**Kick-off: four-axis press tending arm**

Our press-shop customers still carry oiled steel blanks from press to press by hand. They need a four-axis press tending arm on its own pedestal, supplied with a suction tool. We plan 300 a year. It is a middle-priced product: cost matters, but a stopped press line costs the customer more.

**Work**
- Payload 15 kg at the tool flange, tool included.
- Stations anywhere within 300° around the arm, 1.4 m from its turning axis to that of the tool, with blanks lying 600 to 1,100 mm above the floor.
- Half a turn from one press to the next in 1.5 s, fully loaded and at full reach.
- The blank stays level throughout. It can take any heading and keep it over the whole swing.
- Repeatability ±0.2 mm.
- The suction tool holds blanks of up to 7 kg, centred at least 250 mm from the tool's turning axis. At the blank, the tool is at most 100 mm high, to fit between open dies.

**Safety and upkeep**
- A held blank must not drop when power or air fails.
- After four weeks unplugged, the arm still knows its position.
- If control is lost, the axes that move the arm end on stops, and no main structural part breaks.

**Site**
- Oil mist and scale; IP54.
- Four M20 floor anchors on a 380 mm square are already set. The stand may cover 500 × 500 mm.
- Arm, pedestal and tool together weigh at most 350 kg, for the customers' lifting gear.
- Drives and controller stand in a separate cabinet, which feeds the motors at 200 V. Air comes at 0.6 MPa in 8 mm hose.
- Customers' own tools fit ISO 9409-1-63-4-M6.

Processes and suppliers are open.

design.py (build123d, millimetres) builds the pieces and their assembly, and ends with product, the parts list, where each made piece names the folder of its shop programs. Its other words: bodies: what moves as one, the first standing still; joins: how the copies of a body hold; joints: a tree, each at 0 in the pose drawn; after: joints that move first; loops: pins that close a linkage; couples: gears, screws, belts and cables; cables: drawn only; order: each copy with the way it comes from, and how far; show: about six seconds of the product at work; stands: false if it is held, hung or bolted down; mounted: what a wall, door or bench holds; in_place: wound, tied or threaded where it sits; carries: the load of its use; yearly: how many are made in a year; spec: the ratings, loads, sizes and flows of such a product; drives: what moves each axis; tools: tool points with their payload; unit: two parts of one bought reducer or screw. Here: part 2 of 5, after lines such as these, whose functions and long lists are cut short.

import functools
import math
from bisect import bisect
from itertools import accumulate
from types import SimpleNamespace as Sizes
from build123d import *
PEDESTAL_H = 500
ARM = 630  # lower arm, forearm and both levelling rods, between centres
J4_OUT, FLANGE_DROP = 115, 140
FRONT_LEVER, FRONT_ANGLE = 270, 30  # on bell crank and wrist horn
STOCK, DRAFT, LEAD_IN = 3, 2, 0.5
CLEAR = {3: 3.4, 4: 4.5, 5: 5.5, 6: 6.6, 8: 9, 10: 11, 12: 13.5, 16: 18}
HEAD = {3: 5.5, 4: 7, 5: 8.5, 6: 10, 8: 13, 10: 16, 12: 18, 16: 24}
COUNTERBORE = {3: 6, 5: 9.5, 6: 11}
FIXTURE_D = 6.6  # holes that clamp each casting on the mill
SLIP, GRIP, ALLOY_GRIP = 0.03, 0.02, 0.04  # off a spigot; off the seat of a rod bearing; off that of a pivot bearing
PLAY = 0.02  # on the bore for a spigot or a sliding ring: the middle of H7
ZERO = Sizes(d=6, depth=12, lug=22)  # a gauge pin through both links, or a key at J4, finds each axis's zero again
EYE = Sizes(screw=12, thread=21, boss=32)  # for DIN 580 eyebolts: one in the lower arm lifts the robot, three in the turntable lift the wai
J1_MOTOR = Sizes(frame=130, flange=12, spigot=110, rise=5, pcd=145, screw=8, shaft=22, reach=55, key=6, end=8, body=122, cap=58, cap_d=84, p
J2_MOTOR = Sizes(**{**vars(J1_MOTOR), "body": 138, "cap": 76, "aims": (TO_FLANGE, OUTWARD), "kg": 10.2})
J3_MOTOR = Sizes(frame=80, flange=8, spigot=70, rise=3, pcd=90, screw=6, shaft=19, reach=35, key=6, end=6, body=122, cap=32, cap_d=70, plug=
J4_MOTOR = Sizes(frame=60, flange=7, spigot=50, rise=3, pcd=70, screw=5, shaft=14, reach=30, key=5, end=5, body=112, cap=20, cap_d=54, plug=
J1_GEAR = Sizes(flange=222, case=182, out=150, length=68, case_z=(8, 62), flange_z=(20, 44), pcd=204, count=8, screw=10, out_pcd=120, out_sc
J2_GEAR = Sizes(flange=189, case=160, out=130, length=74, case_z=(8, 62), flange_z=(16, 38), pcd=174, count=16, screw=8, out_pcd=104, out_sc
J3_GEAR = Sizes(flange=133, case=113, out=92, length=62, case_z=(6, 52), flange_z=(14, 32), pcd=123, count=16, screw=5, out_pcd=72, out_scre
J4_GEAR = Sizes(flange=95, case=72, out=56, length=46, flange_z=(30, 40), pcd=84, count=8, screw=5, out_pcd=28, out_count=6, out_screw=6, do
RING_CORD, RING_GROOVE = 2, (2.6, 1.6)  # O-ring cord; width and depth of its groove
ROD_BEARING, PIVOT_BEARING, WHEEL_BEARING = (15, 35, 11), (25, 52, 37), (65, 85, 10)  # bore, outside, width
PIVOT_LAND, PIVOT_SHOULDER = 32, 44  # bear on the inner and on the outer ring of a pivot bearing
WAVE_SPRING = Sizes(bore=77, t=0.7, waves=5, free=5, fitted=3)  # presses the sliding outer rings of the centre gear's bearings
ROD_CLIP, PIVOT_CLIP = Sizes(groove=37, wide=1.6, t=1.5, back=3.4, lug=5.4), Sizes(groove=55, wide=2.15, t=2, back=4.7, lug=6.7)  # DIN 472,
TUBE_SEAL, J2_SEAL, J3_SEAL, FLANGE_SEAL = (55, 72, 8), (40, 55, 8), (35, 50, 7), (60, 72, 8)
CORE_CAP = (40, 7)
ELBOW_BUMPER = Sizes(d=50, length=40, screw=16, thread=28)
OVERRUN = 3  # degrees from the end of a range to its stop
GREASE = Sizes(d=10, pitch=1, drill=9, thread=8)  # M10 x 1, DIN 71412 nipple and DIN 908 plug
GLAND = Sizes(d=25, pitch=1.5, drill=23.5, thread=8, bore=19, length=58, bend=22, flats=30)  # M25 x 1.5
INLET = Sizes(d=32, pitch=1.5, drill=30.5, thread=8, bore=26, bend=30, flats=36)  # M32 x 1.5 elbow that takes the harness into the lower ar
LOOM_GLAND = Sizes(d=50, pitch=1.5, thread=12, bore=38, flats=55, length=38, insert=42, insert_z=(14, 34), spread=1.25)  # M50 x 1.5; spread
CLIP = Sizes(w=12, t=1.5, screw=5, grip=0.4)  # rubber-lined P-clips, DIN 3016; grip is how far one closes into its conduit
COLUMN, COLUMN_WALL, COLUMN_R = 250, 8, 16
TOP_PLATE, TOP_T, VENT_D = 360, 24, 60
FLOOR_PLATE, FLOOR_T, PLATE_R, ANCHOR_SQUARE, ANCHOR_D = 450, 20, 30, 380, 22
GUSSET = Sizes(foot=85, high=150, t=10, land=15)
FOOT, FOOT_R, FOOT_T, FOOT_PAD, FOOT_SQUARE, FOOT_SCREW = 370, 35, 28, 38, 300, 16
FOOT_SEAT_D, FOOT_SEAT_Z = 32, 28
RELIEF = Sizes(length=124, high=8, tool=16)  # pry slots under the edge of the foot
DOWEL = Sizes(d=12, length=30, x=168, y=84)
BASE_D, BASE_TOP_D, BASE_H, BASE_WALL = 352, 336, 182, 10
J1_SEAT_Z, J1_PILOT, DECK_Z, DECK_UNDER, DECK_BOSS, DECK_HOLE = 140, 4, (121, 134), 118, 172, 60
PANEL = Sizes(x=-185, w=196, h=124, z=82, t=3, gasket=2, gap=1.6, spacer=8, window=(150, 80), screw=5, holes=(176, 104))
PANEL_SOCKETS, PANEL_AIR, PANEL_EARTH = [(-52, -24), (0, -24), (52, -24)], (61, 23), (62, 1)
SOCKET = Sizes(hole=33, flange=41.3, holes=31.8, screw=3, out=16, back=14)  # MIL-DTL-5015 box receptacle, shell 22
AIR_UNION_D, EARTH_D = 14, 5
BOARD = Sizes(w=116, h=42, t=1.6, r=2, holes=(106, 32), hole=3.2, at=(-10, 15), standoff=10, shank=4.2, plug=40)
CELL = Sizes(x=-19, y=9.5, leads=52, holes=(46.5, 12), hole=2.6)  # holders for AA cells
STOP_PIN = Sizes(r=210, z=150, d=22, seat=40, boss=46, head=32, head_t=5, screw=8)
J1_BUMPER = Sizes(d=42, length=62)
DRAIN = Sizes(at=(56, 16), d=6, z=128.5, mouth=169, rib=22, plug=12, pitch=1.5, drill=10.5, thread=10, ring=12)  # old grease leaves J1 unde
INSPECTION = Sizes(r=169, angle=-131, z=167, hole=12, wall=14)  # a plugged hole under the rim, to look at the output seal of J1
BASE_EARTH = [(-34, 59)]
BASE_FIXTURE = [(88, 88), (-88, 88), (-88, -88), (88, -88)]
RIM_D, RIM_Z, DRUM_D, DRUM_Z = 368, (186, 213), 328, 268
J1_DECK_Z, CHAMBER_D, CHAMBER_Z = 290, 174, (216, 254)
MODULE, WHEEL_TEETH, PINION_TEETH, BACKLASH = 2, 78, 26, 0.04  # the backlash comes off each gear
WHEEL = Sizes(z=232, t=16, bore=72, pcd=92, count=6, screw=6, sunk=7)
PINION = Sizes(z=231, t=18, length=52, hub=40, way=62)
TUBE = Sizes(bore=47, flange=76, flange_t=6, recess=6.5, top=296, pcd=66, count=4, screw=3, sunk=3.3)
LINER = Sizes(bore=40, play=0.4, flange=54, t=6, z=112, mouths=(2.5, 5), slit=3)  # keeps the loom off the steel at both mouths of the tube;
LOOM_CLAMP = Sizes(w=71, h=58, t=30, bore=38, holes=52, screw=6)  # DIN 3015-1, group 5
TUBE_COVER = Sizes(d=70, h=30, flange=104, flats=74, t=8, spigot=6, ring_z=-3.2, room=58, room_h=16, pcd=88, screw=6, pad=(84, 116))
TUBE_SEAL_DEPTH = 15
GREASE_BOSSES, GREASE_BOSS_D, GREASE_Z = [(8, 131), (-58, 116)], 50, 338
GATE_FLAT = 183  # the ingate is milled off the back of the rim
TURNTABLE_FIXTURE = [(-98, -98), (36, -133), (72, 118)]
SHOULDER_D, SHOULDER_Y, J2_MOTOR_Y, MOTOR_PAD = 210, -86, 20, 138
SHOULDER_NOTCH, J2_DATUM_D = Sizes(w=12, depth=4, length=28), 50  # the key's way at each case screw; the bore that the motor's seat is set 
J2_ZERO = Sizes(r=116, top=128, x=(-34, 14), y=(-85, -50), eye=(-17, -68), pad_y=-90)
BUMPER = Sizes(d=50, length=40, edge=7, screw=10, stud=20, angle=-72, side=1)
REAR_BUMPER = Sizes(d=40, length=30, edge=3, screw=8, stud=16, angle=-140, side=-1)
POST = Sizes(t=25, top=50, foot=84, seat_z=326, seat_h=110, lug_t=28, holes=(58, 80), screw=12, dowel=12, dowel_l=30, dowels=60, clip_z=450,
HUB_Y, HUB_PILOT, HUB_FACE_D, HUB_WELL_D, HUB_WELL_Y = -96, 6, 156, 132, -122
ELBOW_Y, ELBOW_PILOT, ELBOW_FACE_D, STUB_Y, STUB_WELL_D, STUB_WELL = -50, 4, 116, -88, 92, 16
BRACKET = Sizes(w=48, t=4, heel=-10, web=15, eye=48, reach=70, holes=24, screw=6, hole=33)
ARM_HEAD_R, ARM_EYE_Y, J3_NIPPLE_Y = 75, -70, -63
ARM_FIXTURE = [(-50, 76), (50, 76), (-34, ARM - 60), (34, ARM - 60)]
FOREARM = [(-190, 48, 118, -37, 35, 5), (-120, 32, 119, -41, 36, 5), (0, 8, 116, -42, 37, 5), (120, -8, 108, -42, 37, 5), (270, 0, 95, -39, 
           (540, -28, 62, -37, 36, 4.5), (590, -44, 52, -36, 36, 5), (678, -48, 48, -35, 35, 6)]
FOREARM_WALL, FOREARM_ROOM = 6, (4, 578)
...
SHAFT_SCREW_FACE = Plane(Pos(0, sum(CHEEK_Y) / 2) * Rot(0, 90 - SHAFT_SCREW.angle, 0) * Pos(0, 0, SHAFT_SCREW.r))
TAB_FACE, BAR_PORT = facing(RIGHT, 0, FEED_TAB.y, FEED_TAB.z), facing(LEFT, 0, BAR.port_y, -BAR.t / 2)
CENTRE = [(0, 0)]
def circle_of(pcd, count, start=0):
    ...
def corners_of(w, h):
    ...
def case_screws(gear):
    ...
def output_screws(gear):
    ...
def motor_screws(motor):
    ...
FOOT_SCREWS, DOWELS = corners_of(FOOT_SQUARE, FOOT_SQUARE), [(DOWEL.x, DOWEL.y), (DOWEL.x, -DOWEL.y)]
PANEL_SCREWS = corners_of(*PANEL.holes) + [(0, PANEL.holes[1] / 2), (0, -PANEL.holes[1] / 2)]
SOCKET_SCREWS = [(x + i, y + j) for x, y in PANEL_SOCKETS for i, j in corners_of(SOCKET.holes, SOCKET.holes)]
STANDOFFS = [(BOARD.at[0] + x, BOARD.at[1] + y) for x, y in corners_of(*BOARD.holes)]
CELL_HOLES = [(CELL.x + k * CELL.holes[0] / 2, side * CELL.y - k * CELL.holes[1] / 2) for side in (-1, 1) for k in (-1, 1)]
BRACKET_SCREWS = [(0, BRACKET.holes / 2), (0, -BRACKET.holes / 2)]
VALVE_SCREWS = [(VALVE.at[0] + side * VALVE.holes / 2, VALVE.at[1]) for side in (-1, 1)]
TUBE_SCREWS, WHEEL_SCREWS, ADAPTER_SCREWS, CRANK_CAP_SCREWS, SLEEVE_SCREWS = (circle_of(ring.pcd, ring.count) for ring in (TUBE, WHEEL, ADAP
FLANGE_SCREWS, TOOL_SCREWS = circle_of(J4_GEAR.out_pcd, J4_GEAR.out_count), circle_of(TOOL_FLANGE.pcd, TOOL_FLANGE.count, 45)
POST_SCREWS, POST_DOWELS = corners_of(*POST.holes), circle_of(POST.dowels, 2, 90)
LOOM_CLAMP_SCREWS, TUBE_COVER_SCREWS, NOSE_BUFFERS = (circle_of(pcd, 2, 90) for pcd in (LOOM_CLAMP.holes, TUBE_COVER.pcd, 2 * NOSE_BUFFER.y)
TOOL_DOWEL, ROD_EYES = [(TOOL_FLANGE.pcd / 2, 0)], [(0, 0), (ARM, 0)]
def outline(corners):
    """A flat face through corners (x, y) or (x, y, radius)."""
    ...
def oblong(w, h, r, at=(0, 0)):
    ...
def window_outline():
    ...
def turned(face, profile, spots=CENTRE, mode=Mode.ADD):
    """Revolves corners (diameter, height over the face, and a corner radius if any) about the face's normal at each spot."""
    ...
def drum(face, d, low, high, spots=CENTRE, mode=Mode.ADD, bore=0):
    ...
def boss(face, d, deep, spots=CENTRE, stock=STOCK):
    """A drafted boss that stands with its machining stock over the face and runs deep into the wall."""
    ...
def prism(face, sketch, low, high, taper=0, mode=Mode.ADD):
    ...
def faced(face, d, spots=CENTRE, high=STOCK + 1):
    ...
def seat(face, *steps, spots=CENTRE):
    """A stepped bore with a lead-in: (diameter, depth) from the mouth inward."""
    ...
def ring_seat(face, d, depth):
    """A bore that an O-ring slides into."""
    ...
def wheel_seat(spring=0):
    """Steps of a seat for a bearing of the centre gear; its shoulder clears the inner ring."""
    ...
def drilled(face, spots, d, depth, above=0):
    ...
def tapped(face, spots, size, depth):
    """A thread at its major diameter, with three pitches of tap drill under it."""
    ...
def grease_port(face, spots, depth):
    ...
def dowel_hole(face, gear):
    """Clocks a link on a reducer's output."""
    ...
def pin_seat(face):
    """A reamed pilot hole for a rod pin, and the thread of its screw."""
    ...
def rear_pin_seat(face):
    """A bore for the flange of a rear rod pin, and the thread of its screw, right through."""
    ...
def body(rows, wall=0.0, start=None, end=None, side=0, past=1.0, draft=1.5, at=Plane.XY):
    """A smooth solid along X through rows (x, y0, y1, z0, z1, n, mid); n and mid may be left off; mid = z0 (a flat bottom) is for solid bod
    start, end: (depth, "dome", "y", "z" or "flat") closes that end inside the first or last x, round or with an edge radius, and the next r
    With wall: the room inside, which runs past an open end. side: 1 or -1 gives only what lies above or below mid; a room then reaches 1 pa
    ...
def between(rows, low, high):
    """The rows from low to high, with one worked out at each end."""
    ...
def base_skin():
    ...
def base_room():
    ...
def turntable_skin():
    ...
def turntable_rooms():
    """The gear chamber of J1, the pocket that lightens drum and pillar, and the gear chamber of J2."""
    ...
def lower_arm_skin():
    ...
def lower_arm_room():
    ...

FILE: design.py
@functools.cache
def forearm_skin():
    with BuildPart() as skin:
        add(body([(*row, 0) for row in FOREARM], start=(14, "flat"), end=(48, "z"), at=Plane.XZ))
        turned(facing(LEFT), [(0, BARREL_Y[0] - STOCK), (BARREL_D - 4, BARREL_Y[0] - STOCK), (BARREL_D, 0), (BARREL_D - 3, 20, 60), (BARREL_END_D, BARREL_Y[1] + STOCK), (0, BARREL_Y[1] + STOCK)])
        for face in NOSE_FACES:
            boss(face, NOSE_D, 14)
        for face in FOREARM_CAP_FACES:
            boss(face, CORE_CAP[0] + 10, 12, stock=2)
        for face in GLAND_FACES:
            boss(face, GLAND.d + 13, 14, stock=2)
        for face in FOREARM_CLIP_FACES:
            boss(face, 18, 16, stock=2)
        prism(TAIL_BRACKET_FACE, oblong(23, BRACKET.w + 1, 10), -16, STOCK - 1, DRAFT)
        boss(ELBOW_STOP_FACE, ELBOW_BUMPER.d - 8, 14)
        boss(J3_ZERO_FACE, ZERO.lug, -J3_ZERO.y, stock=0)
        beak = outline([polar(40, BEAK.angle), (*polar(BEAK.r, BEAK.angle), 2), (*polar(BEAK.r + 2, BEAK.angle + 14), 10), polar(44, BEAK.angle + 70)])
        for way in (BEAK.w / 2, -BEAK.w / 2):
            prism(facing(RIGHT, ARM), beak, 0, way, 1.5)
        for x, _ in [*VALVE_PADS, J3_PLUG]:
            prism(facing(UP, x), outline([(0, 26, 8), (-VALVE_PAD_D / 2, 20, 4), (-VALVE_PAD_D / 2 - 1, 0), (-VALVE_PAD_D / 2, -14, 4), (VALVE_PAD_D / 2, -14, 4), (VALVE_PAD_D / 2 + 1, 0), (VALVE_PAD_D / 2, 20, 4)]), 98, VALVE_PAD_Z + STOCK)
    return skin.part


@functools.cache
def forearm_rooms():
    """The inside of the beam, the gear chamber of J3, and the pocket in the tail."""
    with BuildPart() as beam:
        add(body([(*row, 0) for row in between(FOREARM, *FOREARM_ROOM)], FOREARM_WALL, at=Plane.XZ))
        drum(facing(LEFT), BARREL_D + 4, -50, 50, mode=Mode.SUBTRACT)
        drum(VALVE_PAD_FACE, VALVE_PAD_D, -26, 0, VALVE_PADS, Mode.SUBTRACT)
        drum(ELBOW_STOP_FACE, ELBOW_BUMPER.d - 16, -ELBOW_BUMPER.thread - 13, 0, mode=Mode.SUBTRACT)
        web = oblong(ELBOW_WEB.reach, ELBOW_WEB.t, 0, (ELBOW_WEB.reach / 2, 0))
        for angle in (90, 180 + ELBOW_STOP_ANGLE, 270):
            prism(ELBOW_STOP_FACE, Rot(0, 0, angle) * web, 0, -ELBOW_WEB.depth, ELBOW_WEB.draft, Mode.SUBTRACT)
        for face in FOREARM_CLIP_FACES:
            drum(face, 18, -20, 0, mode=Mode.SUBTRACT)
        for face in FOREARM_CAP_FACES:
            drum(face, CORE_CAP[0] + 9, -11, 0, mode=Mode.SUBTRACT)
            drum(face, CORE_CAP[0] - 6, -24, 5)
    with BuildPart() as chamber:
        through, spigot = BARREL_Y[1] - BARREL_Y[0] + 5, J3_GEAR.case - 2 * STOCK
        turned(BARREL_FACE, [(0, 5), (J3_GEAR.flange - 4, 5), (J3_GEAR.flange - 5, -21), (spigot, -21), (spigot - 1, -43), (102, -43), (102, -84, 6), (BARREL_BORE - 6, -92, 6), (BARREL_BORE - 6, -through), (0, -through)])
    with BuildPart() as tail:
        prism(facing(RIGHT), outline(TAIL_POCKET), 44, -TAIL_FLOOR, 1.5)
    return beam.part, chamber.part, tail.part


def crank_lug():
    """Its face meets the elbow bumper as the forearm rises past its limit."""
    face = ELBOW_STOP_ANGLE + FOREARM_UP + OVERRUN - 1 + math.degrees(math.asin(ELBOW_BUMPER.d / 2 / ELBOW_STOP_R))
    tip = polar(CRANK.lug_z / math.sin(math.radians(face)), face)
    return [(*polar(106, face), 3), (*tip, 3), (26, CRANK.lug_z, 8), (22, 98, 8)]


CRANK_WEB = [(20, CRANK.lug_z - 30, 6), (-60, 88, 120), (REAR_PIN[0] - 22, REAR_PIN[1] + 23, 20), (REAR_PIN[0] - 22, REAR_PIN[1] - 16, 18), (8, -38, 40)]
CRANK_WINDOW = [(-175, 72, 6), (-44, 26, 10), (-30, 70, 10)]
# The front arm is solid and about one and a half times as thick as the rear one, and a rib backs the pin: the upper rod pulls beside it
CRANK_ARM = [(FRONT_PIN[0] + 38, FRONT_PIN[1] + 6, 20), (FRONT_PIN[0] - 4, FRONT_PIN[1] + 36, 20), (150, CRANK.lug_z + 2, 60), (18, CRANK.lug_z + 2, 12), (-38, 6, 20), (10, -42, 20)]
CRANK_RIB = [(FRONT_PIN[0] + 10, FRONT_PIN[1] - 8, 6), (FRONT_PIN[0] - 6, FRONT_PIN[1] + 22, 6), (*polar(174, FRONT_ANGLE + 12), 6), (*polar(174, FRONT_ANGLE - 5), 6)]


@functools.cache
def crank_skin():
    with BuildPart() as skin:
        parting = facing(RIGHT, y=sum(CRANK.y) / 2)
        for y in CRANK.y:
            prism(parting, outline(CRANK_WEB), 0, parting.origin.Y - y, 3)
        for y in (CRANK.y[0] - 1, CRANK.y[1] + 1):
            prism(parting, outline(CRANK_WINDOW), 0, parting.origin.Y - y, -3, Mode.SUBTRACT)
        for y in CRANK.arm_y:
            prism(parting, outline(CRANK_ARM), 0, parting.origin.Y - y, 3)
        for shape, y in ((CRANK_RIB, CRANK.rib_y), (crank_lug(), CRANK.lug_y)):
            prism(facing(RIGHT), outline(shape), -CRANK.arm_y[1], -y, 1.5)
        for d, spot, outer, inner in ((CRANK.hub, (0, 0), CRANK.hub_y[0] - STOCK, CRANK.hub_y[1] + STOCK), (BOSS_D, FRONT_PIN, CRANK.arm_y[0] - 1, UPPER_BOSS_Y + STOCK), (BOSS_D, REAR_PIN, REAR_BOSS_Y - STOCK, REAR_BOSS_Y + BOSS_T)):
            out, back = parting.origin.Y - outer, parting.origin.Y - inner
            turned(parting, [(0, back), (d + 2 + back / 15, back, 2), (d + 2, 0), (d + 2 - out / 15, out, 2), (0, out)], [spot])
    return skin.part


@functools.cache
def wrist_skin():
    with BuildPart() as skin:
        side = facing(RIGHT)
        prism(side, outline(HORN), -HORN_Y[1], -HORN_Y[0], DRAFT)
        prism(side, outline(HORN_WELL), 1 - HORN_Y[0], -HORN_Y[0] - HORN_POCKET, 8, Mode.SUBTRACT)
        prism(side, outline(CHEEK), -CHEEK_Y[0], -CHEEK_Y[1], 4)
        turned(facing(UP, J4_OUT), [(0, WRIST_Z - STOCK), (WRIST_D - 2, WRIST_Z - STOCK), (WRIST_D + 2, -84), (WRIST_D + 2, J4_MOTOR_Z - 4, 4), (0, J4_MOTOR_Z - 4)])
        prism(J4_MOTOR_FACE, oblong(J4_PAD, J4_PAD, 8), -6, STOCK)
        prism(side, outline([(58, -54, 5), (124, -54), (112, -70, 8), (56, -70, 5)]), -CHEEK_Y[0] - 4, -HORN_Y[1] + 4)
        # The rib along the horn's front edge widens down to the barrel
        loft([facing(UP, z=z) * outline([(root, HORN_Y[1] - 6), (x, y, 4), (x - 14, y + 3, 4), (root - 20, HORN_Y[1] - 6)]) for z, root, x, y in HORN_RIB], ruled=True)
        boss(FRONT_PIN_FACE, BOSS_D - 4, 12)
        boss(facing(RIGHT, FRONT_PIN[0], UPPER_BOSS_Y - BOSS_T, FRONT_PIN[1]), BOSS_D - 6, 14, stock=0)
        boss(facing(LEFT, y=-CHEEK_Y[0]), PIVOT.boss, 30, stock=0)
        half, deep = NOSE_BUFFER.d / 2, NOSE_BUFFER.rib
        rib = outline([(-half, 0, 2), (-half, -deep, 4), (half, -deep, 8), (half, 0, 2)])
        prism(Plane(BUFFER_FACE.origin, x_dir=BUFFER_FACE.x_dir, z_dir=RIGHT), rib, -CHEEK_Y[0] - 4, -HORN_Y[1] + 4)
        boss(HORN_FACE, PIVOT.flange + 4, 16, stock=2)
        boss(CHEEK_FACE, PIVOT.spot + 4, 6, stock=2)
        boss(WRIST_CLIP_FACE, 16, 10, stock=2)
    return skin.part


@functools.cache
def wrist_room():
    with BuildPart() as room:
        recess, spigot = J4_GEAR.flange - 5, J4_GEAR.case - 2 * STOCK
        turned(WRIST_FACE, [(0, 5), (recess, 5), (recess - 1, -29), (spigot, -29), (spigot - 1, -36), (J4_MOTOR.spigot - 8, -36), (J4_MOTOR.spigot - 8, -63), (0, -63)])
    return room.part


# ---- The links, machined ----
def fixture_holes(spots):
    drum(facing(RIGHT), FIXTURE_D, -150, 150, spots, Mode.SUBTRACT)


def make_base():
    with BuildPart() as base:
        add(base_skin())
        add(base_room(), mode=Mode.SUBTRACT)
        drum(Plane.XY, FIXTURE_D, 0, BASE_H, BASE_FIXTURE, Mode.SUBTRACT)
        faced(FOOT_FACE, 2 * FOOT)
        for angle in (0, 90, 270):
            prism(Plane.XY.rotated((0, 0, angle)), oblong(RELIEF.tool, RELIEF.length, RELIEF.tool / 2, (FOOT / 2, 0)), 0, RELIEF.high, mode=Mode.SUBTRACT)
        drilled(FOOT_FACE, FOOT_SCREWS, CLEAR[FOOT_SCREW], FOOT_PAD + 2)
        faced(FOOT_SEATS, FOOT_SEAT_D, FOOT_SCREWS, FOOT_PAD)
        drilled(FOOT_FACE, DOWELS, DOWEL.d, DOWEL.length / 2 + 3)
        faced(DECK_TOP, DECK_BOSS + 8)
        seat(DECK_TOP, (J1_GEAR.out + PLAY, J1_PILOT))
        faced(DECK_BOTTOM, DECK_BOSS)
        tapped(DECK_BOTTOM, BASE_EARTH, EARTH_D, 12)
        drilled(DECK_TOP, output_screws(J1_GEAR), CLEAR[J1_GEAR.out_screw], 30)
        prism(PANEL_FACE, oblong(FOOT, 200, 0), 0, 10, mode=Mode.SUBTRACT)
        tapped(PANEL_FACE, PANEL_SCREWS, PANEL.screw, 10)
        dowel_hole(DECK_SEAT, J1_GEAR)
        drum(DECK_SEAT, DRAIN.ring + RING_CORD, -RING_GROOVE[1], 0, [DRAIN.at], Mode.SUBTRACT)
        drilled(DECK_SEAT, [DRAIN.at], DRAIN.d, J1_SEAT_Z - DRAIN.z)
        drilled(DRAIN_FACE, CENTRE, DRAIN.drill, DRAIN.mouth - DRAIN.at[0] + DRAIN.d / 2, above=STOCK)
        drum(DRAIN_FACE, DRAIN.plug, -DRAIN.thread - 3, STOCK, mode=Mode.SUBTRACT)
        tapped(LOOM_PAD, LOOM_CLAMP_SCREWS, LOOM_CLAMP.screw, 12)
        drilled(BASE_ZERO_FACE, CENTRE, ZERO.d, ZERO.depth)
        drilled(INSPECTION_FACE, CENTRE, INSPECTION.hole, INSPECTION.wall)
        faced(J1_STOP_FACE, STOP_PIN.boss + 4)
        seat(J1_STOP_FACE, (STOP_PIN.d, STOP_PIN.seat + 1))
        drum(STOP_SCREW_FACE, STOP_PIN.screw, -STOP_PIN.boss / 2, 2, mode=Mode.SUBTRACT)
    return base.part

def make_turntable():
    with BuildPart() as turntable:
        add(turntable_skin())
        add(turntable_rooms(), mode=Mode.SUBTRACT)
        drum(Plane.XY, FIXTURE_D, RIM_Z[0], J1_DECK_Z, TURNTABLE_FIXTURE, Mode.SUBTRACT)
        for face in TURNTABLE_EYES:
            tapped(face, CENTRE, EYE.screw, EYE.thread)
        drum(J1_ZERO_FACE, ZERO.d, RIM_Z[0] - RIM_Z[1] - 5, 0, mode=Mode.SUBTRACT)
        drum(J2_ZERO_FACE, ZERO.d, J2_ZERO.y[0] - J2_ZERO.y[1], 0, mode=Mode.SUBTRACT)
        prism(Plane.XY, oblong(20, 80, 0, (-GATE_FLAT - 10, 0)), *RIM_Z, mode=Mode.SUBTRACT)
        # J1: case of the reducer, bearing of the centre gear, seal of the cable tube, motor
        faced(J1_CASE_FACE, J1_GEAR.flange + 22)
        ring_seat(J1_CASE_FACE, J1_GEAR.case + PLAY, 20)
        tapped(J1_CASE_FACE, case_screws(J1_GEAR), J1_GEAR.screw, 19)
        seat(CHAMBER_ROOF, *wheel_seat(WAVE_SPRING.fitted))
        prism(J1_MOTOR_FACE, oblong(MOTOR_PAD + 6, MOTOR_PAD + 6, 10), 0, STOCK + 1, mode=Mode.SUBTRACT)
        prism(TUBE_FACE, oblong(*TUBE_COVER.pad, 10), 0, STOCK + 1, mode=Mode.SUBTRACT)
        ring_seat(TUBE_FACE, TUBE_SEAL[1], TUBE_SEAL_DEPTH)
        tapped(TUBE_FACE, TUBE_COVER_SCREWS, TUBE_COVER.screw, 14)
        seat(J1_MOTOR_FACE, *MOTOR_SEAT)
        tapped(J1_MOTOR_FACE, motor_screws(J1_MOTOR), J1_MOTOR.screw, 16)
        faced(GREASE_FACE, GREASE_BOSS_D + 4, GREASE_BOSSES)
        grease_port(GREASE_FACE, GREASE_BOSSES, GREASE_Z - CHAMBER_Z[1] + 10)
        # J2: reducer from the right; motor and shaft seal from the left
        faced(SHOULDER_FACE, SHOULDER_D + 8, high=12)
        seat(SHOULDER_FACE, (J2_GEAR.flange + 1, J2_RECESS), (J2_DATUM_D, J2_MOTOR_Y - SHOULDER_Y))
        ring_seat(SHOULDER_FACE.offset(-J2_RECESS), J2_GEAR.case + PLAY, 26)
        for x, y in case_screws(J2_GEAR):
            notch = Rot(0, 0, math.degrees(math.atan2(y, x))) * oblong(SHOULDER_NOTCH.length, SHOULDER_NOTCH.w, SHOULDER_NOTCH.w / 2, (J2_GEAR.flange / 2, 0))
            prism(SHOULDER_FACE, notch, 0, -SHOULDER_NOTCH.depth, mode=Mode.SUBTRACT)
        tapped(SHOULDER_FACE.offset(-J2_RECESS), case_screws(J2_GEAR), J2_GEAR.screw, 16)
        prism(J2_MOTOR_FACE, oblong(MOTOR_PAD + 6, MOTOR_PAD + 6, 10), 0, STOCK + 1, mode=Mode.SUBTRACT)
        seat(J2_MOTOR_FACE, *MOTOR_SEAT, (J2_SEAL[1], J2_SEAL_DEPTH))
        tapped(J2_MOTOR_FACE, motor_screws(J2_MOTOR), J2_MOTOR.screw, 16)
        faced(J2_PLUG_FACE, 26)
        grease_port(J2_PLUG_FACE, CENTRE, 40)
        for size, face in zip((BUMPER, REAR_BUMPER), J2_STOP_FACES):
            tapped(face, CENTRE, size.screw, size.stud + 3)
        prism(POST_SEAT, oblong(POST.foot + 26, POST.seat_h + 12, 10, (0, 5)), 0, 6, mode=Mode.SUBTRACT)
        drum(POST_SEAT, POST.screw, -POST.lug_t - 4, 0, POST_SCREWS, Mode.SUBTRACT)
        drilled(POST_SEAT, POST_DOWELS, POST.dowel, POST.dowel_l / 2)
    return turntable.part


def make_lower_arm():
    with BuildPart() as arm:
        add(lower_arm_skin())
        add(lower_arm_room(), mode=Mode.SUBTRACT)
        fixture_holes(ARM_FIXTURE)
        faced(HUB_FACE, HUB_FACE_D + 4)
        seat(HUB_FACE, (J2_GEAR.out + PLAY, HUB_PILOT))
        faced(HUB_WELL, HUB_WELL_D, high=20)
        drilled(HUB_WELL, output_screws(J2_GEAR), CLEAR[J2_GEAR.out_screw], 24)
        grease_port(HUB_WELL, CENTRE, 24)
        faced(ELBOW_FACE, ELBOW_FACE_D + 4)
        seat(ELBOW_FACE, (J3_GEAR.out + PLAY, ELBOW_PILOT))
        faced(STUB_FACE, STUB_WELL_D + 12, high=8)
        seat(STUB_FACE, (STUB_WELL_D + PLAY, STUB_WELL))
        drilled(STUB_FACE, output_screws(J3_GEAR), CLEAR[J3_GEAR.out_screw], 38)
        for face in (INLET_FACE, ARM_CAP_FACE):
            faced(face, CORE_CAP[0] + 20)
        seat(ARM_CAP_FACE, CORE_CAP)
        drum(INLET_FACE, INLET.d, -16, 0, mode=Mode.SUBTRACT)
        prism(ARM_BRACKET_FACE, oblong(28, BRACKET.w + 6, 10), 0, STOCK, mode=Mode.SUBTRACT)
        tapped(ARM_BRACKET_FACE, BRACKET_SCREWS, BRACKET.screw, 22)
        dowel_hole(HUB_FACE.offset(-HUB_PILOT), J2_GEAR)
        dowel_hole(ELBOW_FACE.offset(-ELBOW_PILOT), J3_GEAR)
        for face in ARM_ZERO_FACES:
            drilled(face, CENTRE, ZERO.d, ZERO.depth, above=STOCK)
        tapped(ARM_EYE_FACE, CENTRE, EYE.screw, EYE.thread)
        # Fresh grease enters J3 at its output, and leaves by the plug on the motor's side
        grease_port(J3_NIPPLE_FACE, CENTRE, J3_NIPPLE_FACE.origin.X + GREASE.drill)
        drilled(ELBOW_FACE, CENTRE, GREASE.drill, ELBOW_Y - J3_NIPPLE_Y)
    return arm.part


def make_forearm():
    with BuildPart() as arm:
        add(forearm_skin())
        add(forearm_rooms(), mode=Mode.SUBTRACT)
        fixture_holes(FOREARM_FIXTURE)
        faced(BARREL_FACE, BARREL_D + 2)
        seat(BARREL_FACE, (J3_GEAR.flange + 1, J3_RECESS))
        ring_seat(BARREL_FACE.offset(-J3_RECESS), J3_GEAR.case + PLAY, 22)
        tapped(BARREL_FACE.offset(-J3_RECESS), case_screws(J3_GEAR), J3_GEAR.screw, 14)
        faced(ADAPTER_FACE, BARREL_END_D + 6)
        ring_seat(ADAPTER_FACE, BARREL_BORE + PLAY, BARREL_Y[1] - BARREL_Y[0])
        tapped(ADAPTER_FACE, ADAPTER_SCREWS, ADAPTER.screw, 14)
        for face in NOSE_FACES:
            faced(face, NOSE_D + 4)
        seat(NOSE_FACES[1], (PIVOT_SEAT_D, NOSE_SEAT), (PIVOT_SHOULDER, 2 * NOSE_Y))
        drum(NOSE_FACES[1].offset(PIVOT_BEARING[2] - NOSE_SEAT), PIVOT_CLIP.groove, 0, PIVOT_CLIP.wide, mode=Mode.SUBTRACT)
        faced(ELBOW_STOP_FACE, ELBOW_BUMPER.d - 4)
        tapped(ELBOW_STOP_FACE, CENTRE, ELBOW_BUMPER.screw, ELBOW_BUMPER.thread)
        drum(J3_ZERO_FACE, ZERO.d, J3_ZERO.y, 0, mode=Mode.SUBTRACT)
        for face in FOREARM_CAP_FACES:
            faced(face, CORE_CAP[0] + 14)
            seat(face, CORE_CAP)
        for face in GLAND_FACES:
            faced(face, GLAND.d + 17)
            drum(face, GLAND.d, -20, 0, mode=Mode.SUBTRACT)
        for face in FOREARM_CLIP_FACES:
            faced(face, 22)
            tapped(face, CENTRE, CLIP.screw, 12)
        prism(TAIL_BRACKET_FACE, oblong(28, BRACKET.w + 6, 10), 0, STOCK, mode=Mode.SUBTRACT)
        tapped(TAIL_BRACKET_FACE, BRACKET_SCREWS, BRACKET.screw, 12)
        prism(VALVE_PAD_FACE, oblong(240, 63, 0, (VALVE_PADS[0][0] + 40, 0)), 0, STOCK + 1, mode=Mode.SUBTRACT)
        tapped(VALVE_PAD_FACE, VALVE_PADS, VALVE_PLATE.screw, 14)
        grease_port(VALVE_PAD_FACE, [J3_PLUG], 76)
    return arm.part


def make_bell_crank():
    with BuildPart() as crank:
        add(crank_skin())
        fixture_holes(CRANK_FIXTURE)
        for face in (CRANK_INNER, CRANK_OUTER):
            faced(face, CRANK.hub + 6)
        seat(CRANK_OUTER, (PIVOT_SEAT_D, CRANK_SEAT), (PIVOT_SHOULDER, CRANK_SEAT + CRANK.shoulder))
        tapped(CRANK_OUTER, CRANK_CAP_SCREWS, CRANK_CAP.screw, 10)
        for face in (FRONT_PIN_FACE, REAR_PIN_FACE):
            faced(face, BOSS_D + 6)
        pin_seat(FRONT_PIN_FACE)
        rear_pin_seat(REAR_PIN_FACE)
    return crank.part


def make_wrist_housing():
    with BuildPart() as wrist:
        add(wrist_skin())
        add(wrist_room(), mode=Mode.SUBTRACT)
        fixture_holes(WRIST_FIXTURE)
        faced(WRIST_FACE, WRIST_D + 4)
        seat(WRIST_FACE, (J4_GEAR.flange + 1, J4_RECESS))
        ring_seat(WRIST_FACE.offset(-J4_RECESS), J4_GEAR.case, 7)
        tapped(WRIST_FACE.offset(-J4_RECESS), case_screws(J4_GEAR), J4_GEAR.screw, 11)
        prism(J4_MOTOR_FACE, oblong(J4_PAD + 2, J4_PAD + 2, 8), 0, 30, mode=Mode.SUBTRACT)
        seat(J4_MOTOR_FACE, (J4_MOTOR.spigot, 24))
        tapped(J4_MOTOR_FACE, motor_screws(J4_MOTOR), J4_MOTOR.screw, 11)
        faced(CHEEK_FACE, PIVOT.spot + 8)
        faced(HORN_FACE, PIVOT.flange + 8)
        seat(CHEEK_FACE, (PIVOT_LAND, CHEEK_Y[1] - PIVOT.right))
        drum(SHAFT_SCREW_FACE, SHAFT_SCREW.screw, -SHAFT_SCREW.r, 2, mode=Mode.SUBTRACT)
        seat(HORN_FACE, PIVOT.relief)
        tapped(HORN_FACE, SLEEVE_SCREWS, PIVOT.screw, 12)
        tapped(BUFFER_FACE, NOSE_BUFFERS, NOSE_BUFFER.screw, NOSE_BUFFER.stud + 2)
        faced(FRONT_PIN_FACE, BOSS_D)
        pin_seat(FRONT_PIN_FACE)
        faced(WRIST_CLIP_FACE, 20)
        tapped(WRIST_CLIP_FACE, CENTRE, CLIP.screw, 10)
    return wrist.part


def paddle(big, small, length, half, blend):
    """Two eyes on the x axis, joined by a shank that blends into them."""
    with BuildSketch() as sketch:
        Circle(big / 2)
        with Locations((length, 0)):
            Circle(small / 2)
        Rectangle(length, 2 * half, align=(Align.MIN, Align.CENTER))
        fillet([v for v in sketch.vertices() if abs(abs(v.Y) - half) < 1e-3 and 0 < v.X < length - 1], blend)
    return sketch.face()


def rod_outline():
    return paddle(ROD.eye, ROD.eye, ARM, ROD.depth / 2, ROD.blend)


def make_levelling_rod():
    with BuildPart() as rod:
        extrude(rod_outline(), ROD.t)
        top = facing(UP, z=ROD.t)
        for face in (top, facing(DOWN)):
            prism(face, oblong(ARM - 2 * ROD.eye + ROD.flute, ROD.flute, ROD.flute / 2, (ARM / 2, 0)), 0, -ROD.flute_depth, mode=Mode.SUBTRACT)
        seat(top, (ROD_SEAT_D, ROD.t - ROD.lip), (ROD.lip_d, ROD.t), spots=ROD_EYES)
        drum(facing(UP, z=ROD.lip + ROD_BEARING[2]), ROD_CLIP.groove, 0, ROD_CLIP.wide, ROD_EYES, Mode.SUBTRACT)
    return rod.part


REAR_ROD_L = ARM - 2 * REAR_ROD.end
REAR_ROD_ENDS = [facing(DOWN), facing(UP, z=REAR_ROD_L)]


def make_rear_rod():
    low, high = REAR_ROD.flats_at
    with BuildPart() as rod:
        drum(Plane.XY, REAR_ROD.d, 0, REAR_ROD_L, bore=REAR_ROD.d - 2 * REAR_ROD.wall)
        for face in REAR_ROD_ENDS:
            drum(face, ROD_END.screw, -REAR_ROD.thread, 0, mode=Mode.SUBTRACT)
            drilled(face, CENTRE, REAR_ROD.drill, REAR_ROD.thread + 3 * ROD_END.pitch)
        for side in (-1, 1):  # flats for a spanner
            prism(facing(AHEAD), oblong(20, high - low, 6, (side * (REAR_ROD.flats / 2 + 10), (low + high) / 2)), -REAR_ROD.d, REAR_ROD.d, mode=Mode.SUBTRACT)
    return rod.part


# ---- Turned pieces: (diameter, z) from one end round to the other ----
TUBE_L, TUBE_RING_Z = TUBE.top - J1_SEAT_Z - TUBE.recess + TUBE.flange_t, 16
PIN_COLLAR = ROD.gap + ROD.lip
# Each pivot bearing comes with its preload set; one screw clamps its inner rings, and no shaft bottoms, so that nothing is shimmed
STUB_LAND = STUB_Y + STUB_WELL - CRANK.hub_y[1] + CRANK.shoulder
STUB_END = STUB_LAND + PIVOT_BEARING[2] - CAP.step_t - 0.5
SHAFT_LAND, SHAFT_L = CHEEK_Y[1] + PIVOT.gap - PIVOT_BEARING[2] / 2, CHEEK_Y[1] + PIVOT.gap - PIVOT.end
SLEEVE_L, SLEEVE_FLOOR = -PIVOT.right - PIVOT_BEARING[2] / 2, PIVOT.end - PIVOT.right - 1
COVER_H, COVER_STEP = J4_OUTPUT_Z + J4_GEAR.flange_z[0] - WRIST_COVER.z, WRIST_Z - WRIST_COVER.z - 0.5
FLANGE_T = J4_OUTPUT_Z + FLANGE_DROP
SINK_D = 17.9  # ISO 10642, M8


def countersunk(face):
    turned(face, [(0, 0), (SINK_D, 0), (0, -SINK_D / 2)], mode=Mode.SUBTRACT)


def ring_groove(d, z):
    """Seat of an O-ring in the outside of a spigot."""
    drum(Plane.XY, d + 2, z - RING_GROOVE[0] / 2, z + RING_GROOVE[0] / 2, mode=Mode.SUBTRACT, bore=d - 2 * RING_GROOVE[1])


def make_cable_tube():
    d = TUBE_SEAL[0] - SLIP
    with BuildPart() as tube:
        turned(Plane.XY, [(TUBE.bore + 3, 0), (TUBE.flange - 1, 0), (TUBE.flange, 0.5), (TUBE.flange, TUBE.flange_t), (d, TUBE.flange_t), (d, TUBE_L - 2), (d - 2, TUBE_L),
                          (TUBE.bore + 3, TUBE_L), (TUBE.bore, TUBE_L - 1.5), (TUBE.bore, 1.5)])
        ring_groove(d, TUBE_RING_Z)
        drum(Plane.XY, CLEAR[TUBE.screw], 0, TUBE.flange_t, TUBE_SCREWS, Mode.SUBTRACT)
        drum(Plane.XY, COUNTERBORE[TUBE.screw], 0, TUBE.sunk, TUBE_SCREWS, Mode.SUBTRACT)
    return tube.part


def make_tube_liner():
    d, low = TUBE.bore - LINER.play, LINER.z - TUBE.top
    with BuildPart() as liner:
        turned(Plane.XY, [(LINER.bore, low, LINER.mouths[0]), (d - 1, low), (d, low + 0.5), (d, 0), (LINER.flange, 0), (LINER.flange, LINER.t - 0.5), (LINER.flange - 1, LINER.t), (LINER.bore, LINER.t, LINER.mouths[1])])
        prism(Plane.XY, oblong(LINER.flange, LINER.slit, 0, (LINER.flange / 2, 0)), low, LINER.t, mode=Mode.SUBTRACT)
    return liner.part


def make_tube_cover():
    size, spigot, thread = TUBE_COVER, TUBE_SEAL[1] - SLIP, LOOM_GLAND.d
    with BuildPart() as cover:
        turned(Plane.XY, [(size.room, -size.spigot), (spigot - 1, -size.spigot), (spigot, 0.5 - size.spigot), (spigot, 0), (size.flange, 0), (size.flange, size.t - 0.5), (size.flange - 1, size.t), (size.d, size.t, 1),
                          (size.d, size.h - 1), (size.d - 2, size.h), (thread + 1, size.h), (thread, size.h - 0.5), (thread, size.room_h), (size.room, size.room_h)])
        ring_groove(spigot, size.ring_z)
        for side in (-1, 1):  # flats, to pass between motor and pillar
            prism(Plane.XY, oblong(size.flats, size.flange, 0, (side * size.flats, 0)), 0, size.t, mode=Mode.SUBTRACT)
        drum(Plane.XY, CLEAR[size.screw], 0, size.t, TUBE_COVER_SCREWS, Mode.SUBTRACT)
    return cover.part


def make_stop_pin():
    d, top = STOP_PIN.d - SLIP, J1_BUMPER.length + STOP_PIN.head_t
    with BuildPart() as pin:
        turned(Plane.XY, [(0, -STOP_PIN.seat), (d - 2, -STOP_PIN.seat), (d, 1 - STOP_PIN.seat), (d, J1_BUMPER.length), (STOP_PIN.head, J1_BUMPER.length), (STOP_PIN.head, top - 1), (STOP_PIN.head - 2, top), (0, top)])
    return pin.part


def gear_outline(teeth):
    """Involute teeth of 20 degrees, the first on the x axis."""
    pitch, pressure = MODULE * teeth / 2, math.radians(20)
    base, root, tip = pitch * math.cos(pressure), pitch - 1.25 * MODULE, pitch + MODULE
    involute = lambda r: math.tan(math.acos(min(base / r, 1))) - math.acos(min(base / r, 1))
    half = lambda r: math.degrees((math.pi * MODULE / 2 - BACKLASH) / (2 * pitch) + involute(pitch) - involute(r))
    start = max(base, root)
    radii, edges = [start + (tip - start) * k / 4 for k in range(5)], []
    for k in range(teeth):
        at, step = 360 * k / teeth, 360 / teeth
        for side in (-1, 1):
            edges.append(Edge.make_spline([Vector(*polar(r, at + side * half(r))) for r in radii]))
            if root < start:
                edges.append(Edge.make_line(polar(root, at + side * half(start)), polar(start, at + side * half(start))))
        edges.append(Edge.make_three_point_arc(polar(tip, at - half(tip)), polar(tip, at), polar(tip, at + half(tip))))
        edges.append(Edge.make_three_point_arc(polar(root, at + half(start)), polar(root, at + step / 2), polar(root, at + step - half(start))))
    return Face(Wire(edges))


def make_centre_gear():
    with BuildPart() as wheel:
        extrude(gear_outline(WHEEL_TEETH), WHEEL.t, dir=UP)
        top = facing(UP, z=WHEEL.t)
        seat(facing(DOWN), (WHEEL.bore, WHEEL.t))
        drilled(top, WHEEL_SCREWS, CLEAR[WHEEL.screw], WHEEL.t)
        drum(top, COUNTERBORE[WHEEL.screw], -WHEEL.sunk, 0, WHEEL_SCREWS, Mode.SUBTRACT)
    return wheel.part


def key_depth(motor):
    """From the axis to the floor of the hub's keyway, DIN 6885."""
    return motor.shaft / 2 + motor.key / 2 - 0.2


def keyway(motor, low, high):
    prism(Plane.XY, oblong(key_depth(motor), motor.key, 0, (key_depth(motor) / 2, 0)), low, high, mode=Mode.SUBTRACT)


def make_j1_pinion():
    with BuildPart() as pinion:
        extrude(gear_outline(PINION_TEETH), PINION.t, dir=UP)
        turned(Plane.XY, [(0, PINION.t), (PINION.hub, PINION.t), (PINION.hub, PINION.length - 1), (PINION.hub - 2, PINION.length), (0, PINION.length)])
        seat(facing(UP, z=PINION.length), (J1_MOTOR.shaft, PINION.length))
        keyway(J1_MOTOR, 0, PINION.length)
    return pinion.part


def make_retaining_cap():
    with BuildPart() as cap:
        turned(Plane.XY, [(CLEAR[CAP.screw], 0), (CAP.step, 0), (CAP.step, CAP.step_t), (CAP.d, CAP.step_t), (CAP.d, CAP.t - 1), (CAP.d - 2, CAP.t), (CLEAR[CAP.screw], CAP.t)])
        countersunk(facing(UP, z=CAP.t))
    return cap.part


def make_rod_pin():
    pilot, journal, end = PIN.pilot - SLIP, ROD_BEARING[0], PIN_COLLAR + ROD_BEARING[2] - 0.3
    with BuildPart() as pin:
        turned(Plane.XY, [(CLEAR[PIN.screw], -PIN.pilot_l), (pilot - 1, -PIN.pilot_l), (pilot, 0.5 - PIN.pilot_l), (pilot, 0), (PIN.flange, 0), (PIN.flange, PIN.flange_t), (PIN.collar, PIN.flange_t, 1),
                          (PIN.collar, PIN_COLLAR), (journal, PIN_COLLAR), (journal, end - 0.5), (journal - 1, end), (CLEAR[PIN.screw], end)])
    return pin.part


def make_rear_rod_pin():
    size, bore, journal = REAR_ROD_PIN, CLEAR[REAR_ROD_PIN.screw], ROD_END.bore
    flange, end = size.flange - SLIP, size.collar_l + ROD_END.wide - 0.3
    with BuildPart() as pin:
        turned(Plane.XY, [(bore, -size.sunk), (flange - 1, -size.sunk), (flange, 0.5 - size.sunk), (flange, size.flange_t), (size.collar, size.collar_l - 2), (size.collar, size.collar_l),
                          (journal, size.collar_l), (journal, end - 0.5), (journal - 1, end), (bore, end)])
    return pin.part


def make_stub_shaft():
    flange, land, journal = STUB_WELL_D - SLIP, PIVOT_LAND, PIVOT_BEARING[0]
    with BuildPart() as stub:
        turned(Plane.XY, [(0, 0), (flange - 1, 0), (flange, 0.5), (flange, STUB_FLANGE_T), (land, STUB_FLANGE_T, 2), (land, STUB_LAND - 0.5), (land - 1, STUB_LAND), (journal, STUB_LAND),
                          (journal, STUB_END - 0.5), (journal - 1, STUB_END), (0, STUB_END)])
        drilled(facing(UP, z=STUB_FLANGE_T), output_screws(J3_GEAR), CLEAR[J3_GEAR.out_screw], STUB_FLANGE_T)
        tapped(facing(UP, z=STUB_END), CENTRE, CAP.screw, 18)
    return stub.part


def make_crank_cap():
    spigot, low = PIVOT_SEAT_D - 2 * SLIP, -CRANK_CAP.spigot
    with BuildPart() as cap:
        turned(Plane.XY, [(PIVOT_SHOULDER, low), (spigot - 1, low), (spigot, low + 0.5), (spigot, 0), (CRANK_CAP.d, 0), (CRANK_CAP.d, CRANK_CAP.t - 1), (CRANK_CAP.d - 2, CRANK_CAP.t), (0, CRANK_CAP.t),
                          (0, CRANK_CAP.t - CRANK_CAP.roof), (PIVOT_SHOULDER, CRANK_CAP.t - CRANK_CAP.roof)])
        drilled(facing(UP, z=CRANK_CAP.t), CRANK_CAP_SCREWS, CLEAR[CRANK_CAP.screw], CRANK_CAP.t)
    return cap.part


def make_wrist_shaft():
    land, journal = PIVOT_LAND - SLIP, PIVOT_BEARING[0]
    with BuildPart() as shaft:
        turned(Plane.XY, [(0, -PIVOT.head_t), (PIVOT.head - 4, -PIVOT.head_t), (PIVOT.head, 2 - PIVOT.head_t), (PIVOT.head, 0), (land, 0), (land, SHAFT_LAND - 0.5), (land - 1, SHAFT_LAND),
                          (journal, SHAFT_LAND), (journal, SHAFT_L - 1), (journal - 2, SHAFT_L), (0, SHAFT_L)])
        tapped(facing(UP, z=SHAFT_L), CENTRE, PIN.screw, 20)
    return shaft.part


def make_wrist_sleeve():
    land = PIVOT_LAND - SLIP
    with BuildPart() as sleeve:
        turned(Plane.XY, [(CLEAR[PIN.screw], -PIVOT.head_t), (PIVOT.flange - 2, -PIVOT.head_t), (PIVOT.flange, 1 - PIVOT.head_t), (PIVOT.flange, 0), (land, 0), (land, SLEEVE_L - 0.5), (land - 1, SLEEVE_L), (CLEAR[PIN.screw], SLEEVE_L)])
        seat(facing(UP, z=SLEEVE_L), (PIVOT_BEARING[0] + SLIP, SLEEVE_L - SLEEVE_FLOOR))
        countersunk(facing(DOWN, z=-PIVOT.head_t))
        drilled(facing(DOWN, z=-PIVOT.head_t), SLEEVE_SCREWS, CLEAR[PIVOT.screw], PIVOT.head_t)
    return sleeve.part


def make_j3_motor_adapter():
    spigot, top = BARREL_BORE - SLIP, facing(UP, z=ADAPTER.t)
    with BuildPart() as adapter:
        turned(Plane.XY, [(ADAPTER.bore, -ADAPTER.spigot), (spigot - 1, -ADAPTER.spigot), (spigot, 0.5 - ADAPTER.spigot), (spigot, 0), (ADAPTER.d, 0), (ADAPTER.d, ADAPTER.t - 1.5), (ADAPTER.d - 3, ADAPTER.t), (ADAPTER.bore, ADAPTER.t)])
        ring_groove(spigot, -ADAPTER.spigot / 2)
        seat(facing(DOWN, z=-ADAPTER.spigot), J3_SEAL[1:])
        seat(top, (J3_MOTOR.spigot, J3_MOTOR.rise + 1))
        tapped(top, motor_screws(J3_MOTOR), J3_MOTOR.screw, 12)
        drilled(top, ADAPTER_SCREWS, CLEAR[ADAPTER.screw], ADAPTER.t)
        drum(top, COUNTERBORE[ADAPTER.screw], -ADAPTER.sunk, 0, ADAPTER_SCREWS, Mode.SUBTRACT)
    return adapter.part


def zero_slot(high):
    """Takes the zeroing key of J4, which lies in flange and cover at once."""
    prism(Plane.XY, oblong(ZERO.d, 20, J4_ZERO.corner, (0, J4_ZERO.r + 10)), 0, high, mode=Mode.SUBTRACT)


def make_wrist_cover():
    with BuildPart() as cover:
        turned(Plane.XY, [(0, 0), (WRIST_COVER.end - 2, 0), (WRIST_COVER.end, 1), (WRIST_COVER.d, COVER_STEP), (WRIST_COVER.sleeve, COVER_STEP), (WRIST_COVER.sleeve, COVER_H - 0.5), (WRIST_COVER.sleeve - 1, COVER_H), (0, COVER_H)])
        seat(facing(DOWN), (FLANGE_SEAL[1], COVER_H))
        drilled(facing(DOWN), case_screws(J4_GEAR), CLEAR[J4_GEAR.screw], COVER_H)
        drum(facing(DOWN), COUNTERBORE[J4_GEAR.screw], -WRIST_COVER.sunk, 0, case_screws(J4_GEAR), Mode.SUBTRACT)
        zero_slot(J4_ZERO.high)
        prism(Plane.XY, oblong(WRIST_COVER.d, 10, 0, (0, FEED_TAB.y - 5)), 0, COVER_STEP, mode=Mode.SUBTRACT)
        tapped(TAB_FACE, CENTRE, FEED_TAB.screw, FEED_TAB.thread)
    return cover.part


def make_tool_flange():
    size, pilot, neck, face = TOOL_FLANGE, J4_GEAR.pilot - SLIP, FLANGE_SEAL[0], facing(DOWN)
    with BuildPart() as flange:
        turned(Plane.XY, [(0, 0), (size.step - 1, 0), (size.step, 0.5), (size.step, size.step_t), (size.d, size.step_t), (size.d, size.disc), (neck, size.disc), (neck, FLANGE_T - 1), (neck - 2, FLANGE_T),
                          (pilot, FLANGE_T), (pilot, FLANGE_T + size.pilot - 0.5), (pilot - 1, FLANGE_T + size.pilot), (0, FLANGE_T + size.pilot)])
        seat(face, (size.bore, size.bore_l))
        drilled(face, FLANGE_SCREWS, CLEAR[J4_GEAR.out_screw], FLANGE_T)
        drum(face, COUNTERBORE[J4_GEAR.out_screw], -size.sunk, 0, FLANGE_SCREWS, Mode.SUBTRACT)
        tapped(face, TOOL_SCREWS, size.screw, size.thread)
        drilled(face, TOOL_DOWEL, size.dowel, BAR.dowel + 1)
        dowel_hole(facing(UP, z=FLANGE_T), J4_GEAR)
        zero_slot(size.disc)
    return flange.part

# ---- Tool bar, sheet and plate ----
def bar_outline():
    """The head has a flat, on which the port's elbow seals."""
    return (paddle(TOOL_FLANGE.d, BAR.w + 8, BAR.reach, BAR.w / 2, BAR.blend) - oblong(TOOL_FLANGE.d, 10, 0, (0, BAR.port_y + 5))).face()


def make_tool_bar():
    pilot = TOOL_FLANGE.bore - BAR.play
    with BuildPart() as bar:
        extrude(bar_outline(), -BAR.t)
        turned(Plane.XY, [(0, 0), (pilot, 0), (pilot, BAR.pilot - LEAD_IN), (pilot - 2 * LEAD_IN, BAR.pilot), (0, BAR.pilot)])
        drilled(Plane.XY, TOOL_SCREWS, CLEAR[TOOL_FLANGE.screw], BAR.t)
        drilled(Plane.XY, TOOL_DOWEL, TOOL_FLANGE.dowel, BAR.dowel)
        drilled(Plane.XY, [(BAR.reach, 0)], CLEAR[CUP.stud], BAR.t)
        prism(Plane.XY, oblong(*BAR.slot, BAR.slot[1] / 2, (BAR.slot_x, 0)), 0, -BAR.t, mode=Mode.SUBTRACT)
        # Vacuum comes down from the feed-through, and leaves at the side of the head
        grease_port(BAR_PORT, CENTRE, BAR.port_y - FEED.outlet[1] + BAR.way / 2)
        drilled(Plane.XY, [FEED.outlet], BAR.way, BAR.t / 2)
    return bar.part


COLUMN_L = PEDESTAL_H - TOP_T - FLOOR_T
GUSSET_OUTLINE = [(0, 0), (GUSSET.foot, 0), (GUSSET.foot, GUSSET.land), (GUSSET.land, GUSSET.high), (0, GUSSET.high)]


def make_pedestal_column():
    with BuildPart() as column:
        extrude(oblong(COLUMN, COLUMN, COLUMN_R), COLUMN_L)
        extrude(oblong(COLUMN - 2 * COLUMN_WALL, COLUMN - 2 * COLUMN_WALL, COLUMN_R - COLUMN_WALL), COLUMN_L, mode=Mode.SUBTRACT)
    return column.part


def make_floor_plate():
    with BuildPart() as plate:
        extrude(oblong(FLOOR_PLATE, FLOOR_PLATE, PLATE_R), FLOOR_T)
        drum(Plane.XY, ANCHOR_D, 0, FLOOR_T, corners_of(ANCHOR_SQUARE, ANCHOR_SQUARE), Mode.SUBTRACT)
        drum(Plane.XY, VENT_D, 0, FLOOR_T, mode=Mode.SUBTRACT)
    return plate.part


def make_top_plate():
    with BuildPart() as plate:
        extrude(oblong(TOP_PLATE, TOP_PLATE, PLATE_R), TOP_T)
        drum(Plane.XY, FOOT_SCREW, 0, TOP_T, FOOT_SCREWS, Mode.SUBTRACT)
        drilled(facing(UP, z=TOP_T), DOWELS, DOWEL.d, DOWEL.length / 2)
        drum(Plane.XY, VENT_D, 0, TOP_T, mode=Mode.SUBTRACT)  # drains the base
    return plate.part


def make_gusset():
    with BuildPart() as gusset:
        extrude(outline(GUSSET_OUTLINE), GUSSET.t)
    return gusset.part


POST_PIN_FACE, POST_UNDERSIDE = facing(UP, 0, POST_Z - POST.seat_z, POST.t), facing(DOWN)
POST_EDGE = Vector((POST.top - POST.foot) / 2, POST_PIN_FACE.origin.Y + (POST.top - POST.seat_h) / 2)
POST_CLIP_FACE = Plane(Vector(POST.foot / 2, POST.seat_h / 2, POST.clip_in) + POST_EDGE * ((POST.clip_z - POST.seat_z - POST.seat_h / 2) / POST_EDGE.Y), x_dir=UP, z_dir=POST_EDGE.cross(Vector(UP)))


def post_outline():
    foot, heel, pin = POST.foot / 2, POST.seat_h / 2, POST_PIN_FACE.origin.Y
    return outline([(foot, -heel, 5), (foot, heel, 60), (POST.top / 2, pin + POST.top / 2, POST.top / 2 - 1), (-POST.top / 2, pin + POST.top / 2, POST.top / 2 - 1), (-foot, heel, 60), (-foot, -heel, 5)])


def make_rod_post():
    with BuildPart() as post:
        extrude(post_outline(), POST.t)
        rear_pin_seat(POST_PIN_FACE)
        drilled(POST_UNDERSIDE, POST_SCREWS, CLEAR[POST.screw], POST.t)
        drilled(POST_UNDERSIDE, POST_DOWELS, POST.dowel, POST.dowel_l / 2 + 1)
        tapped(POST_CLIP_FACE, CENTRE, CLIP.screw, 12)
    return post.part


def make_connector_plate():
    with BuildPart() as plate:
        extrude(oblong(PANEL.w, PANEL.h, 6), PANEL.t)
        for d, spots in ((CLEAR[PANEL.screw], PANEL_SCREWS), (SOCKET.hole, PANEL_SOCKETS), (SOCKET.screw, SOCKET_SCREWS), (AIR_UNION_D + 0.5, [PANEL_AIR]), (EARTH_D, [PANEL_EARTH]), (BOARD.shank, STANDOFFS)):
            drum(Plane.XY, d, 0, PANEL.t, spots, Mode.SUBTRACT)
    return plate.part


def make_connector_gasket():
    with BuildPart() as gasket:
        extrude(oblong(PANEL.w, PANEL.h, 6), PANEL.gasket)
        extrude(window_outline(), PANEL.gasket, mode=Mode.SUBTRACT)
        drum(Plane.XY, PANEL.spacer - 0.3, 0, PANEL.gasket, PANEL_SCREWS, Mode.SUBTRACT)  # they grip the spacers
    return gasket.part


def make_battery_board():
    with BuildPart() as board:
        extrude(oblong(BOARD.w, BOARD.h, BOARD.r), BOARD.t)
        drum(Plane.XY, BOARD.hole, 0, BOARD.t, corners_of(*BOARD.holes), Mode.SUBTRACT)
        drum(Plane.XY, CELL.hole, 0, BOARD.t, CELL_HOLES, Mode.SUBTRACT)
    return board.part


def valve_plate_outline():
    return oblong(VALVE_PLATE.w, VALVE_PLATE.h, VALVE_PLATE.r, VALVE_PLATE.at)


def make_valve_plate():
    with BuildPart() as plate:
        extrude(valve_plate_outline(), VALVE_PLATE.t)
        drum(Plane.XY, CLEAR[VALVE_PLATE.screw], 0, VALVE_PLATE.t, VALVE_PADS, Mode.SUBTRACT)
        drum(Plane.XY, VALVE.screw, 0, VALVE_PLATE.t, VALVE_SCREWS, Mode.SUBTRACT)
    return plate.part


def make_conduit_bracket():
    t, web, top, end = BRACKET.t, BRACKET.web, BRACKET.reach, BRACKET.eye + BRACKET.w / 2
    with BuildPart() as bracket:
        profile = outline([(BRACKET.heel, 0), (web + t, 0, 2 * t), (web + t, top - t, t), (end, top - t), (end, top), (web, top, 2 * t), (web, t, t), (BRACKET.heel, t)])
        prism(facing(RIGHT), profile, -BRACKET.w / 2, BRACKET.w / 2)
        fillet([edge for edge in bracket.edges().filter_by(Axis.Z) if edge.center().X > end - 1], BRACKET.w / 3)
        drum(Plane.XY, CLEAR[BRACKET.screw], 0, t, BRACKET_SCREWS, Mode.SUBTRACT)
        drum(Plane.XY, BRACKET.hole, top - t, top, [(BRACKET.eye, 0)], Mode.SUBTRACT)
    return bracket.part


# ---- Servo motors, bought: flange face on z = 0, shaft toward -z, plugs toward +x ----
def motor_rooms(motor):
    """Stator outside, rotor outside, bearing outside and width, and the z of the rear shield."""
    return motor.frame - 8, motor.frame / 2, motor.shaft + 20, motor.flange, 0.68 * motor.body


def motor_plugs(motor):
    """Diameter, heel and mouth of the power plug and the encoder plug."""
    out = motor.frame / 2 + 0.6 * motor.plug
    heels = ((motor.plug, Vector(out, 0.5 * motor.plug, motor.body - 0.7 * motor.plug)), (0.7 * motor.plug, Vector(out, -0.5 * motor.plug, motor.body + motor.cap / 2)))
    return [(d, heel, heel + Vector(aim) * 1.6 * d) for (d, heel), aim in zip(heels, motor.aims)]


def angled_plug(motor, which, root):
    d, heel, _ = motor_plugs(motor)[which]
    drum(Plane(heel, z_dir=(1, 0, 0)), 0.9 * d, root - heel.X, 0)
    turned(Plane(heel, z_dir=motor.aims[which]), [(0, -0.55 * d), (d, -0.55 * d, 0.2 * d), (d, 0.8 * d), (1.1 * d, 0.8 * d), (1.1 * d, 1.2 * d), (0.8 * d, 1.6 * d), (0, 1.6 * d)])


def make_motor_housing(motor):
    stator, _, bearing, wide, shield = motor_rooms(motor)
    with BuildPart() as housing:
        extrude(oblong(motor.frame, motor.frame, motor.frame / 10), motor.body)
        flute = HEAD[motor.screw] + 2
        for angle in (45, 135, 225, 315):  # room for the key at each screw
            prism(Plane.XY.rotated((0, 0, angle)), outline([(motor.pcd / 2 - flute / 2, -flute, flute / 2), (motor.frame, -motor.frame / 2), (motor.frame, motor.frame / 2), (motor.pcd / 2 - flute / 2, flute, flute / 2)]), motor.flange, motor.body, mode=Mode.SUBTRACT)
        turned(Plane.XY, [(0, -motor.rise), (motor.spigot - SLIP - 1, -motor.rise), (motor.spigot - SLIP, 0.5 - motor.rise), (motor.spigot - SLIP, 0), (0, 0)])
        angled_plug(motor, 0, motor.frame / 2 - 2)
        turned(Plane.XY, [(0, -motor.rise), (motor.shaft + 5, -motor.rise), (motor.shaft + 5, 2), (bearing, 2), (bearing, 2 + wide), (stator, 2 + wide), (stator, shield - wide), (bearing, shield - wide), (bearing, shield),
                          (stator, shield), (stator, motor.body - 4), (motor.shaft, motor.body - 4), (motor.shaft, motor.body), (0, motor.body)], mode=Mode.SUBTRACT)
        drilled(facing(DOWN), motor_screws(motor), CLEAR[motor.screw], motor.flange)
    return housing.part


def face_groove(mean):
    drum(Plane.XY, mean + RING_GROOVE[0], 0, RING_GROOVE[1], mode=Mode.SUBTRACT, bore=mean - RING_GROOVE[0])


def make_motor_stator(motor):
    stator, rotor, _, wide, shield = motor_rooms(motor)
    low, high, turn = wide + 4, shield - wide - 2, motor.frame / 14
    with BuildPart() as stack:
        turned(Plane.XY, [(rotor + 1, low + turn), (rotor + 3, low + turn), (rotor + 3, low, 2), (stator - 2, low, 2), (stator - 2, low + turn), (stator, low + turn), (stator, high - turn), (stator - 2, high - turn),
                          (stator - 2, high, 2), (rotor + 3, high, 2), (rotor + 3, high - turn), (rotor + 1, high - turn)])
    return stack.part


def key_span(motor):
    """Middle and length of the shaft's key."""
    return -(motor.reach + motor.rise + 2) / 2, {55: 40, 35: 22, 30: 18}[motor.reach]


def key_in_place(motor, mode):
    middle, length = key_span(motor)
    prism(Plane((key_depth(motor) - 0.3 - motor.key, 0, middle), x_dir=UP, z_dir=(1, 0, 0)), oblong(length, motor.key, motor.key / 2), 0, motor.key, mode=mode)


def make_motor_rotor(motor):
    _, rotor, _, wide, shield = motor_rooms(motor)
    shoulder, low, high, journal = -motor.rise - 2, wide + 4 + motor.frame / 14, shield - wide - 2 - motor.frame / 14, motor.shaft + 4
    with BuildPart() as shaft:
        turned(Plane.XY, [(0, -motor.reach), (motor.shaft - 1, -motor.reach), (motor.shaft, 0.5 - motor.reach), (motor.shaft, shoulder), (journal, shoulder), (journal, low), (rotor, low), (rotor, high),
                          (journal, high), (journal, motor.body - 6), (9, motor.body - 6), (9, motor.body + motor.cap / 2), (0, motor.body + motor.cap / 2)])
        key_in_place(motor, Mode.SUBTRACT)
        drum(Plane.XY, motor.end, -motor.reach, 2.5 * motor.end - motor.reach, mode=Mode.SUBTRACT)
    return shaft.part


def make_key(motor):
    with BuildPart() as key:
        key_in_place(motor, Mode.ADD)
    return key.part


def make_ring(bore, d, low, high):
    with BuildPart() as ring:
        drum(Plane.XY, d, low, high, bore=bore)
    return ring.part


def make_motor_bearing(motor):
    _, _, bearing, wide, _ = motor_rooms(motor)
    return make_ring(motor.shaft + 4.05, bearing, 0, wide)


def motor_bearing_places(motor):
    _, _, _, wide, shield = motor_rooms(motor)
    return [Pos(0, 0, 2), Pos(0, 0, shield - wide)]


def make_motor_brake(motor):
    stator, _, _, _, shield = motor_rooms(motor)
    end, hub = motor.body - 7, motor.shaft + 4.2
    with BuildPart() as brake:  # coil body, then armature, disc and end plate
        turned(Plane.XY, [(hub + 8, shield), (stator - 4, shield), (stator - 4, end - 9), (stator - 14, end - 9), (stator - 14, end - 4), (stator - 4, end - 4), (stator - 4, end), (hub, end), (hub, end - 9), (hub + 8, end - 9)])
    return brake.part


def make_motor_encoder(motor):
    d, high = 0.62 * motor.cap_d, 0.55 * motor.cap
    with BuildPart() as encoder:  # read head, with its board on top
        turned(Plane.XY, [(9.2, motor.body), (d, motor.body), (d, motor.body + high - 3), (d - 10, motor.body + high - 3), (d - 10, motor.body + high), (d + 6, motor.body + high), (d + 6, motor.body + high + 1.6),
                          (0, motor.body + high + 1.6), (0, motor.body + high), (9.2, motor.body + high)])
    return encoder.part


def make_motor_cap(motor):
    with BuildPart() as cap:
        prism(Plane.XY, oblong(motor.cap_d, motor.cap_d, 0.36 * motor.cap_d), motor.body, motor.body + motor.cap, 3)
        fillet(cap.edges().group_by(Axis.Z)[-1], motor.cap_d / 16)
        angled_plug(motor, 1, 0.3 * motor.cap_d)
        drum(Plane.XY, 0.8 * motor.cap_d, motor.body, motor.body + motor.cap - 3, mode=Mode.SUBTRACT)
    return cap.part


# ---- Cycloidal reducers, bought: output face on z = 0; teeth and pins aren't drawn ----
def disc_zone(gear):
    return gear.case_z[0] + 17, gear.case_z[1] - 11


def cranks(gear):
    return circle_of(2 * gear.crank, 3)
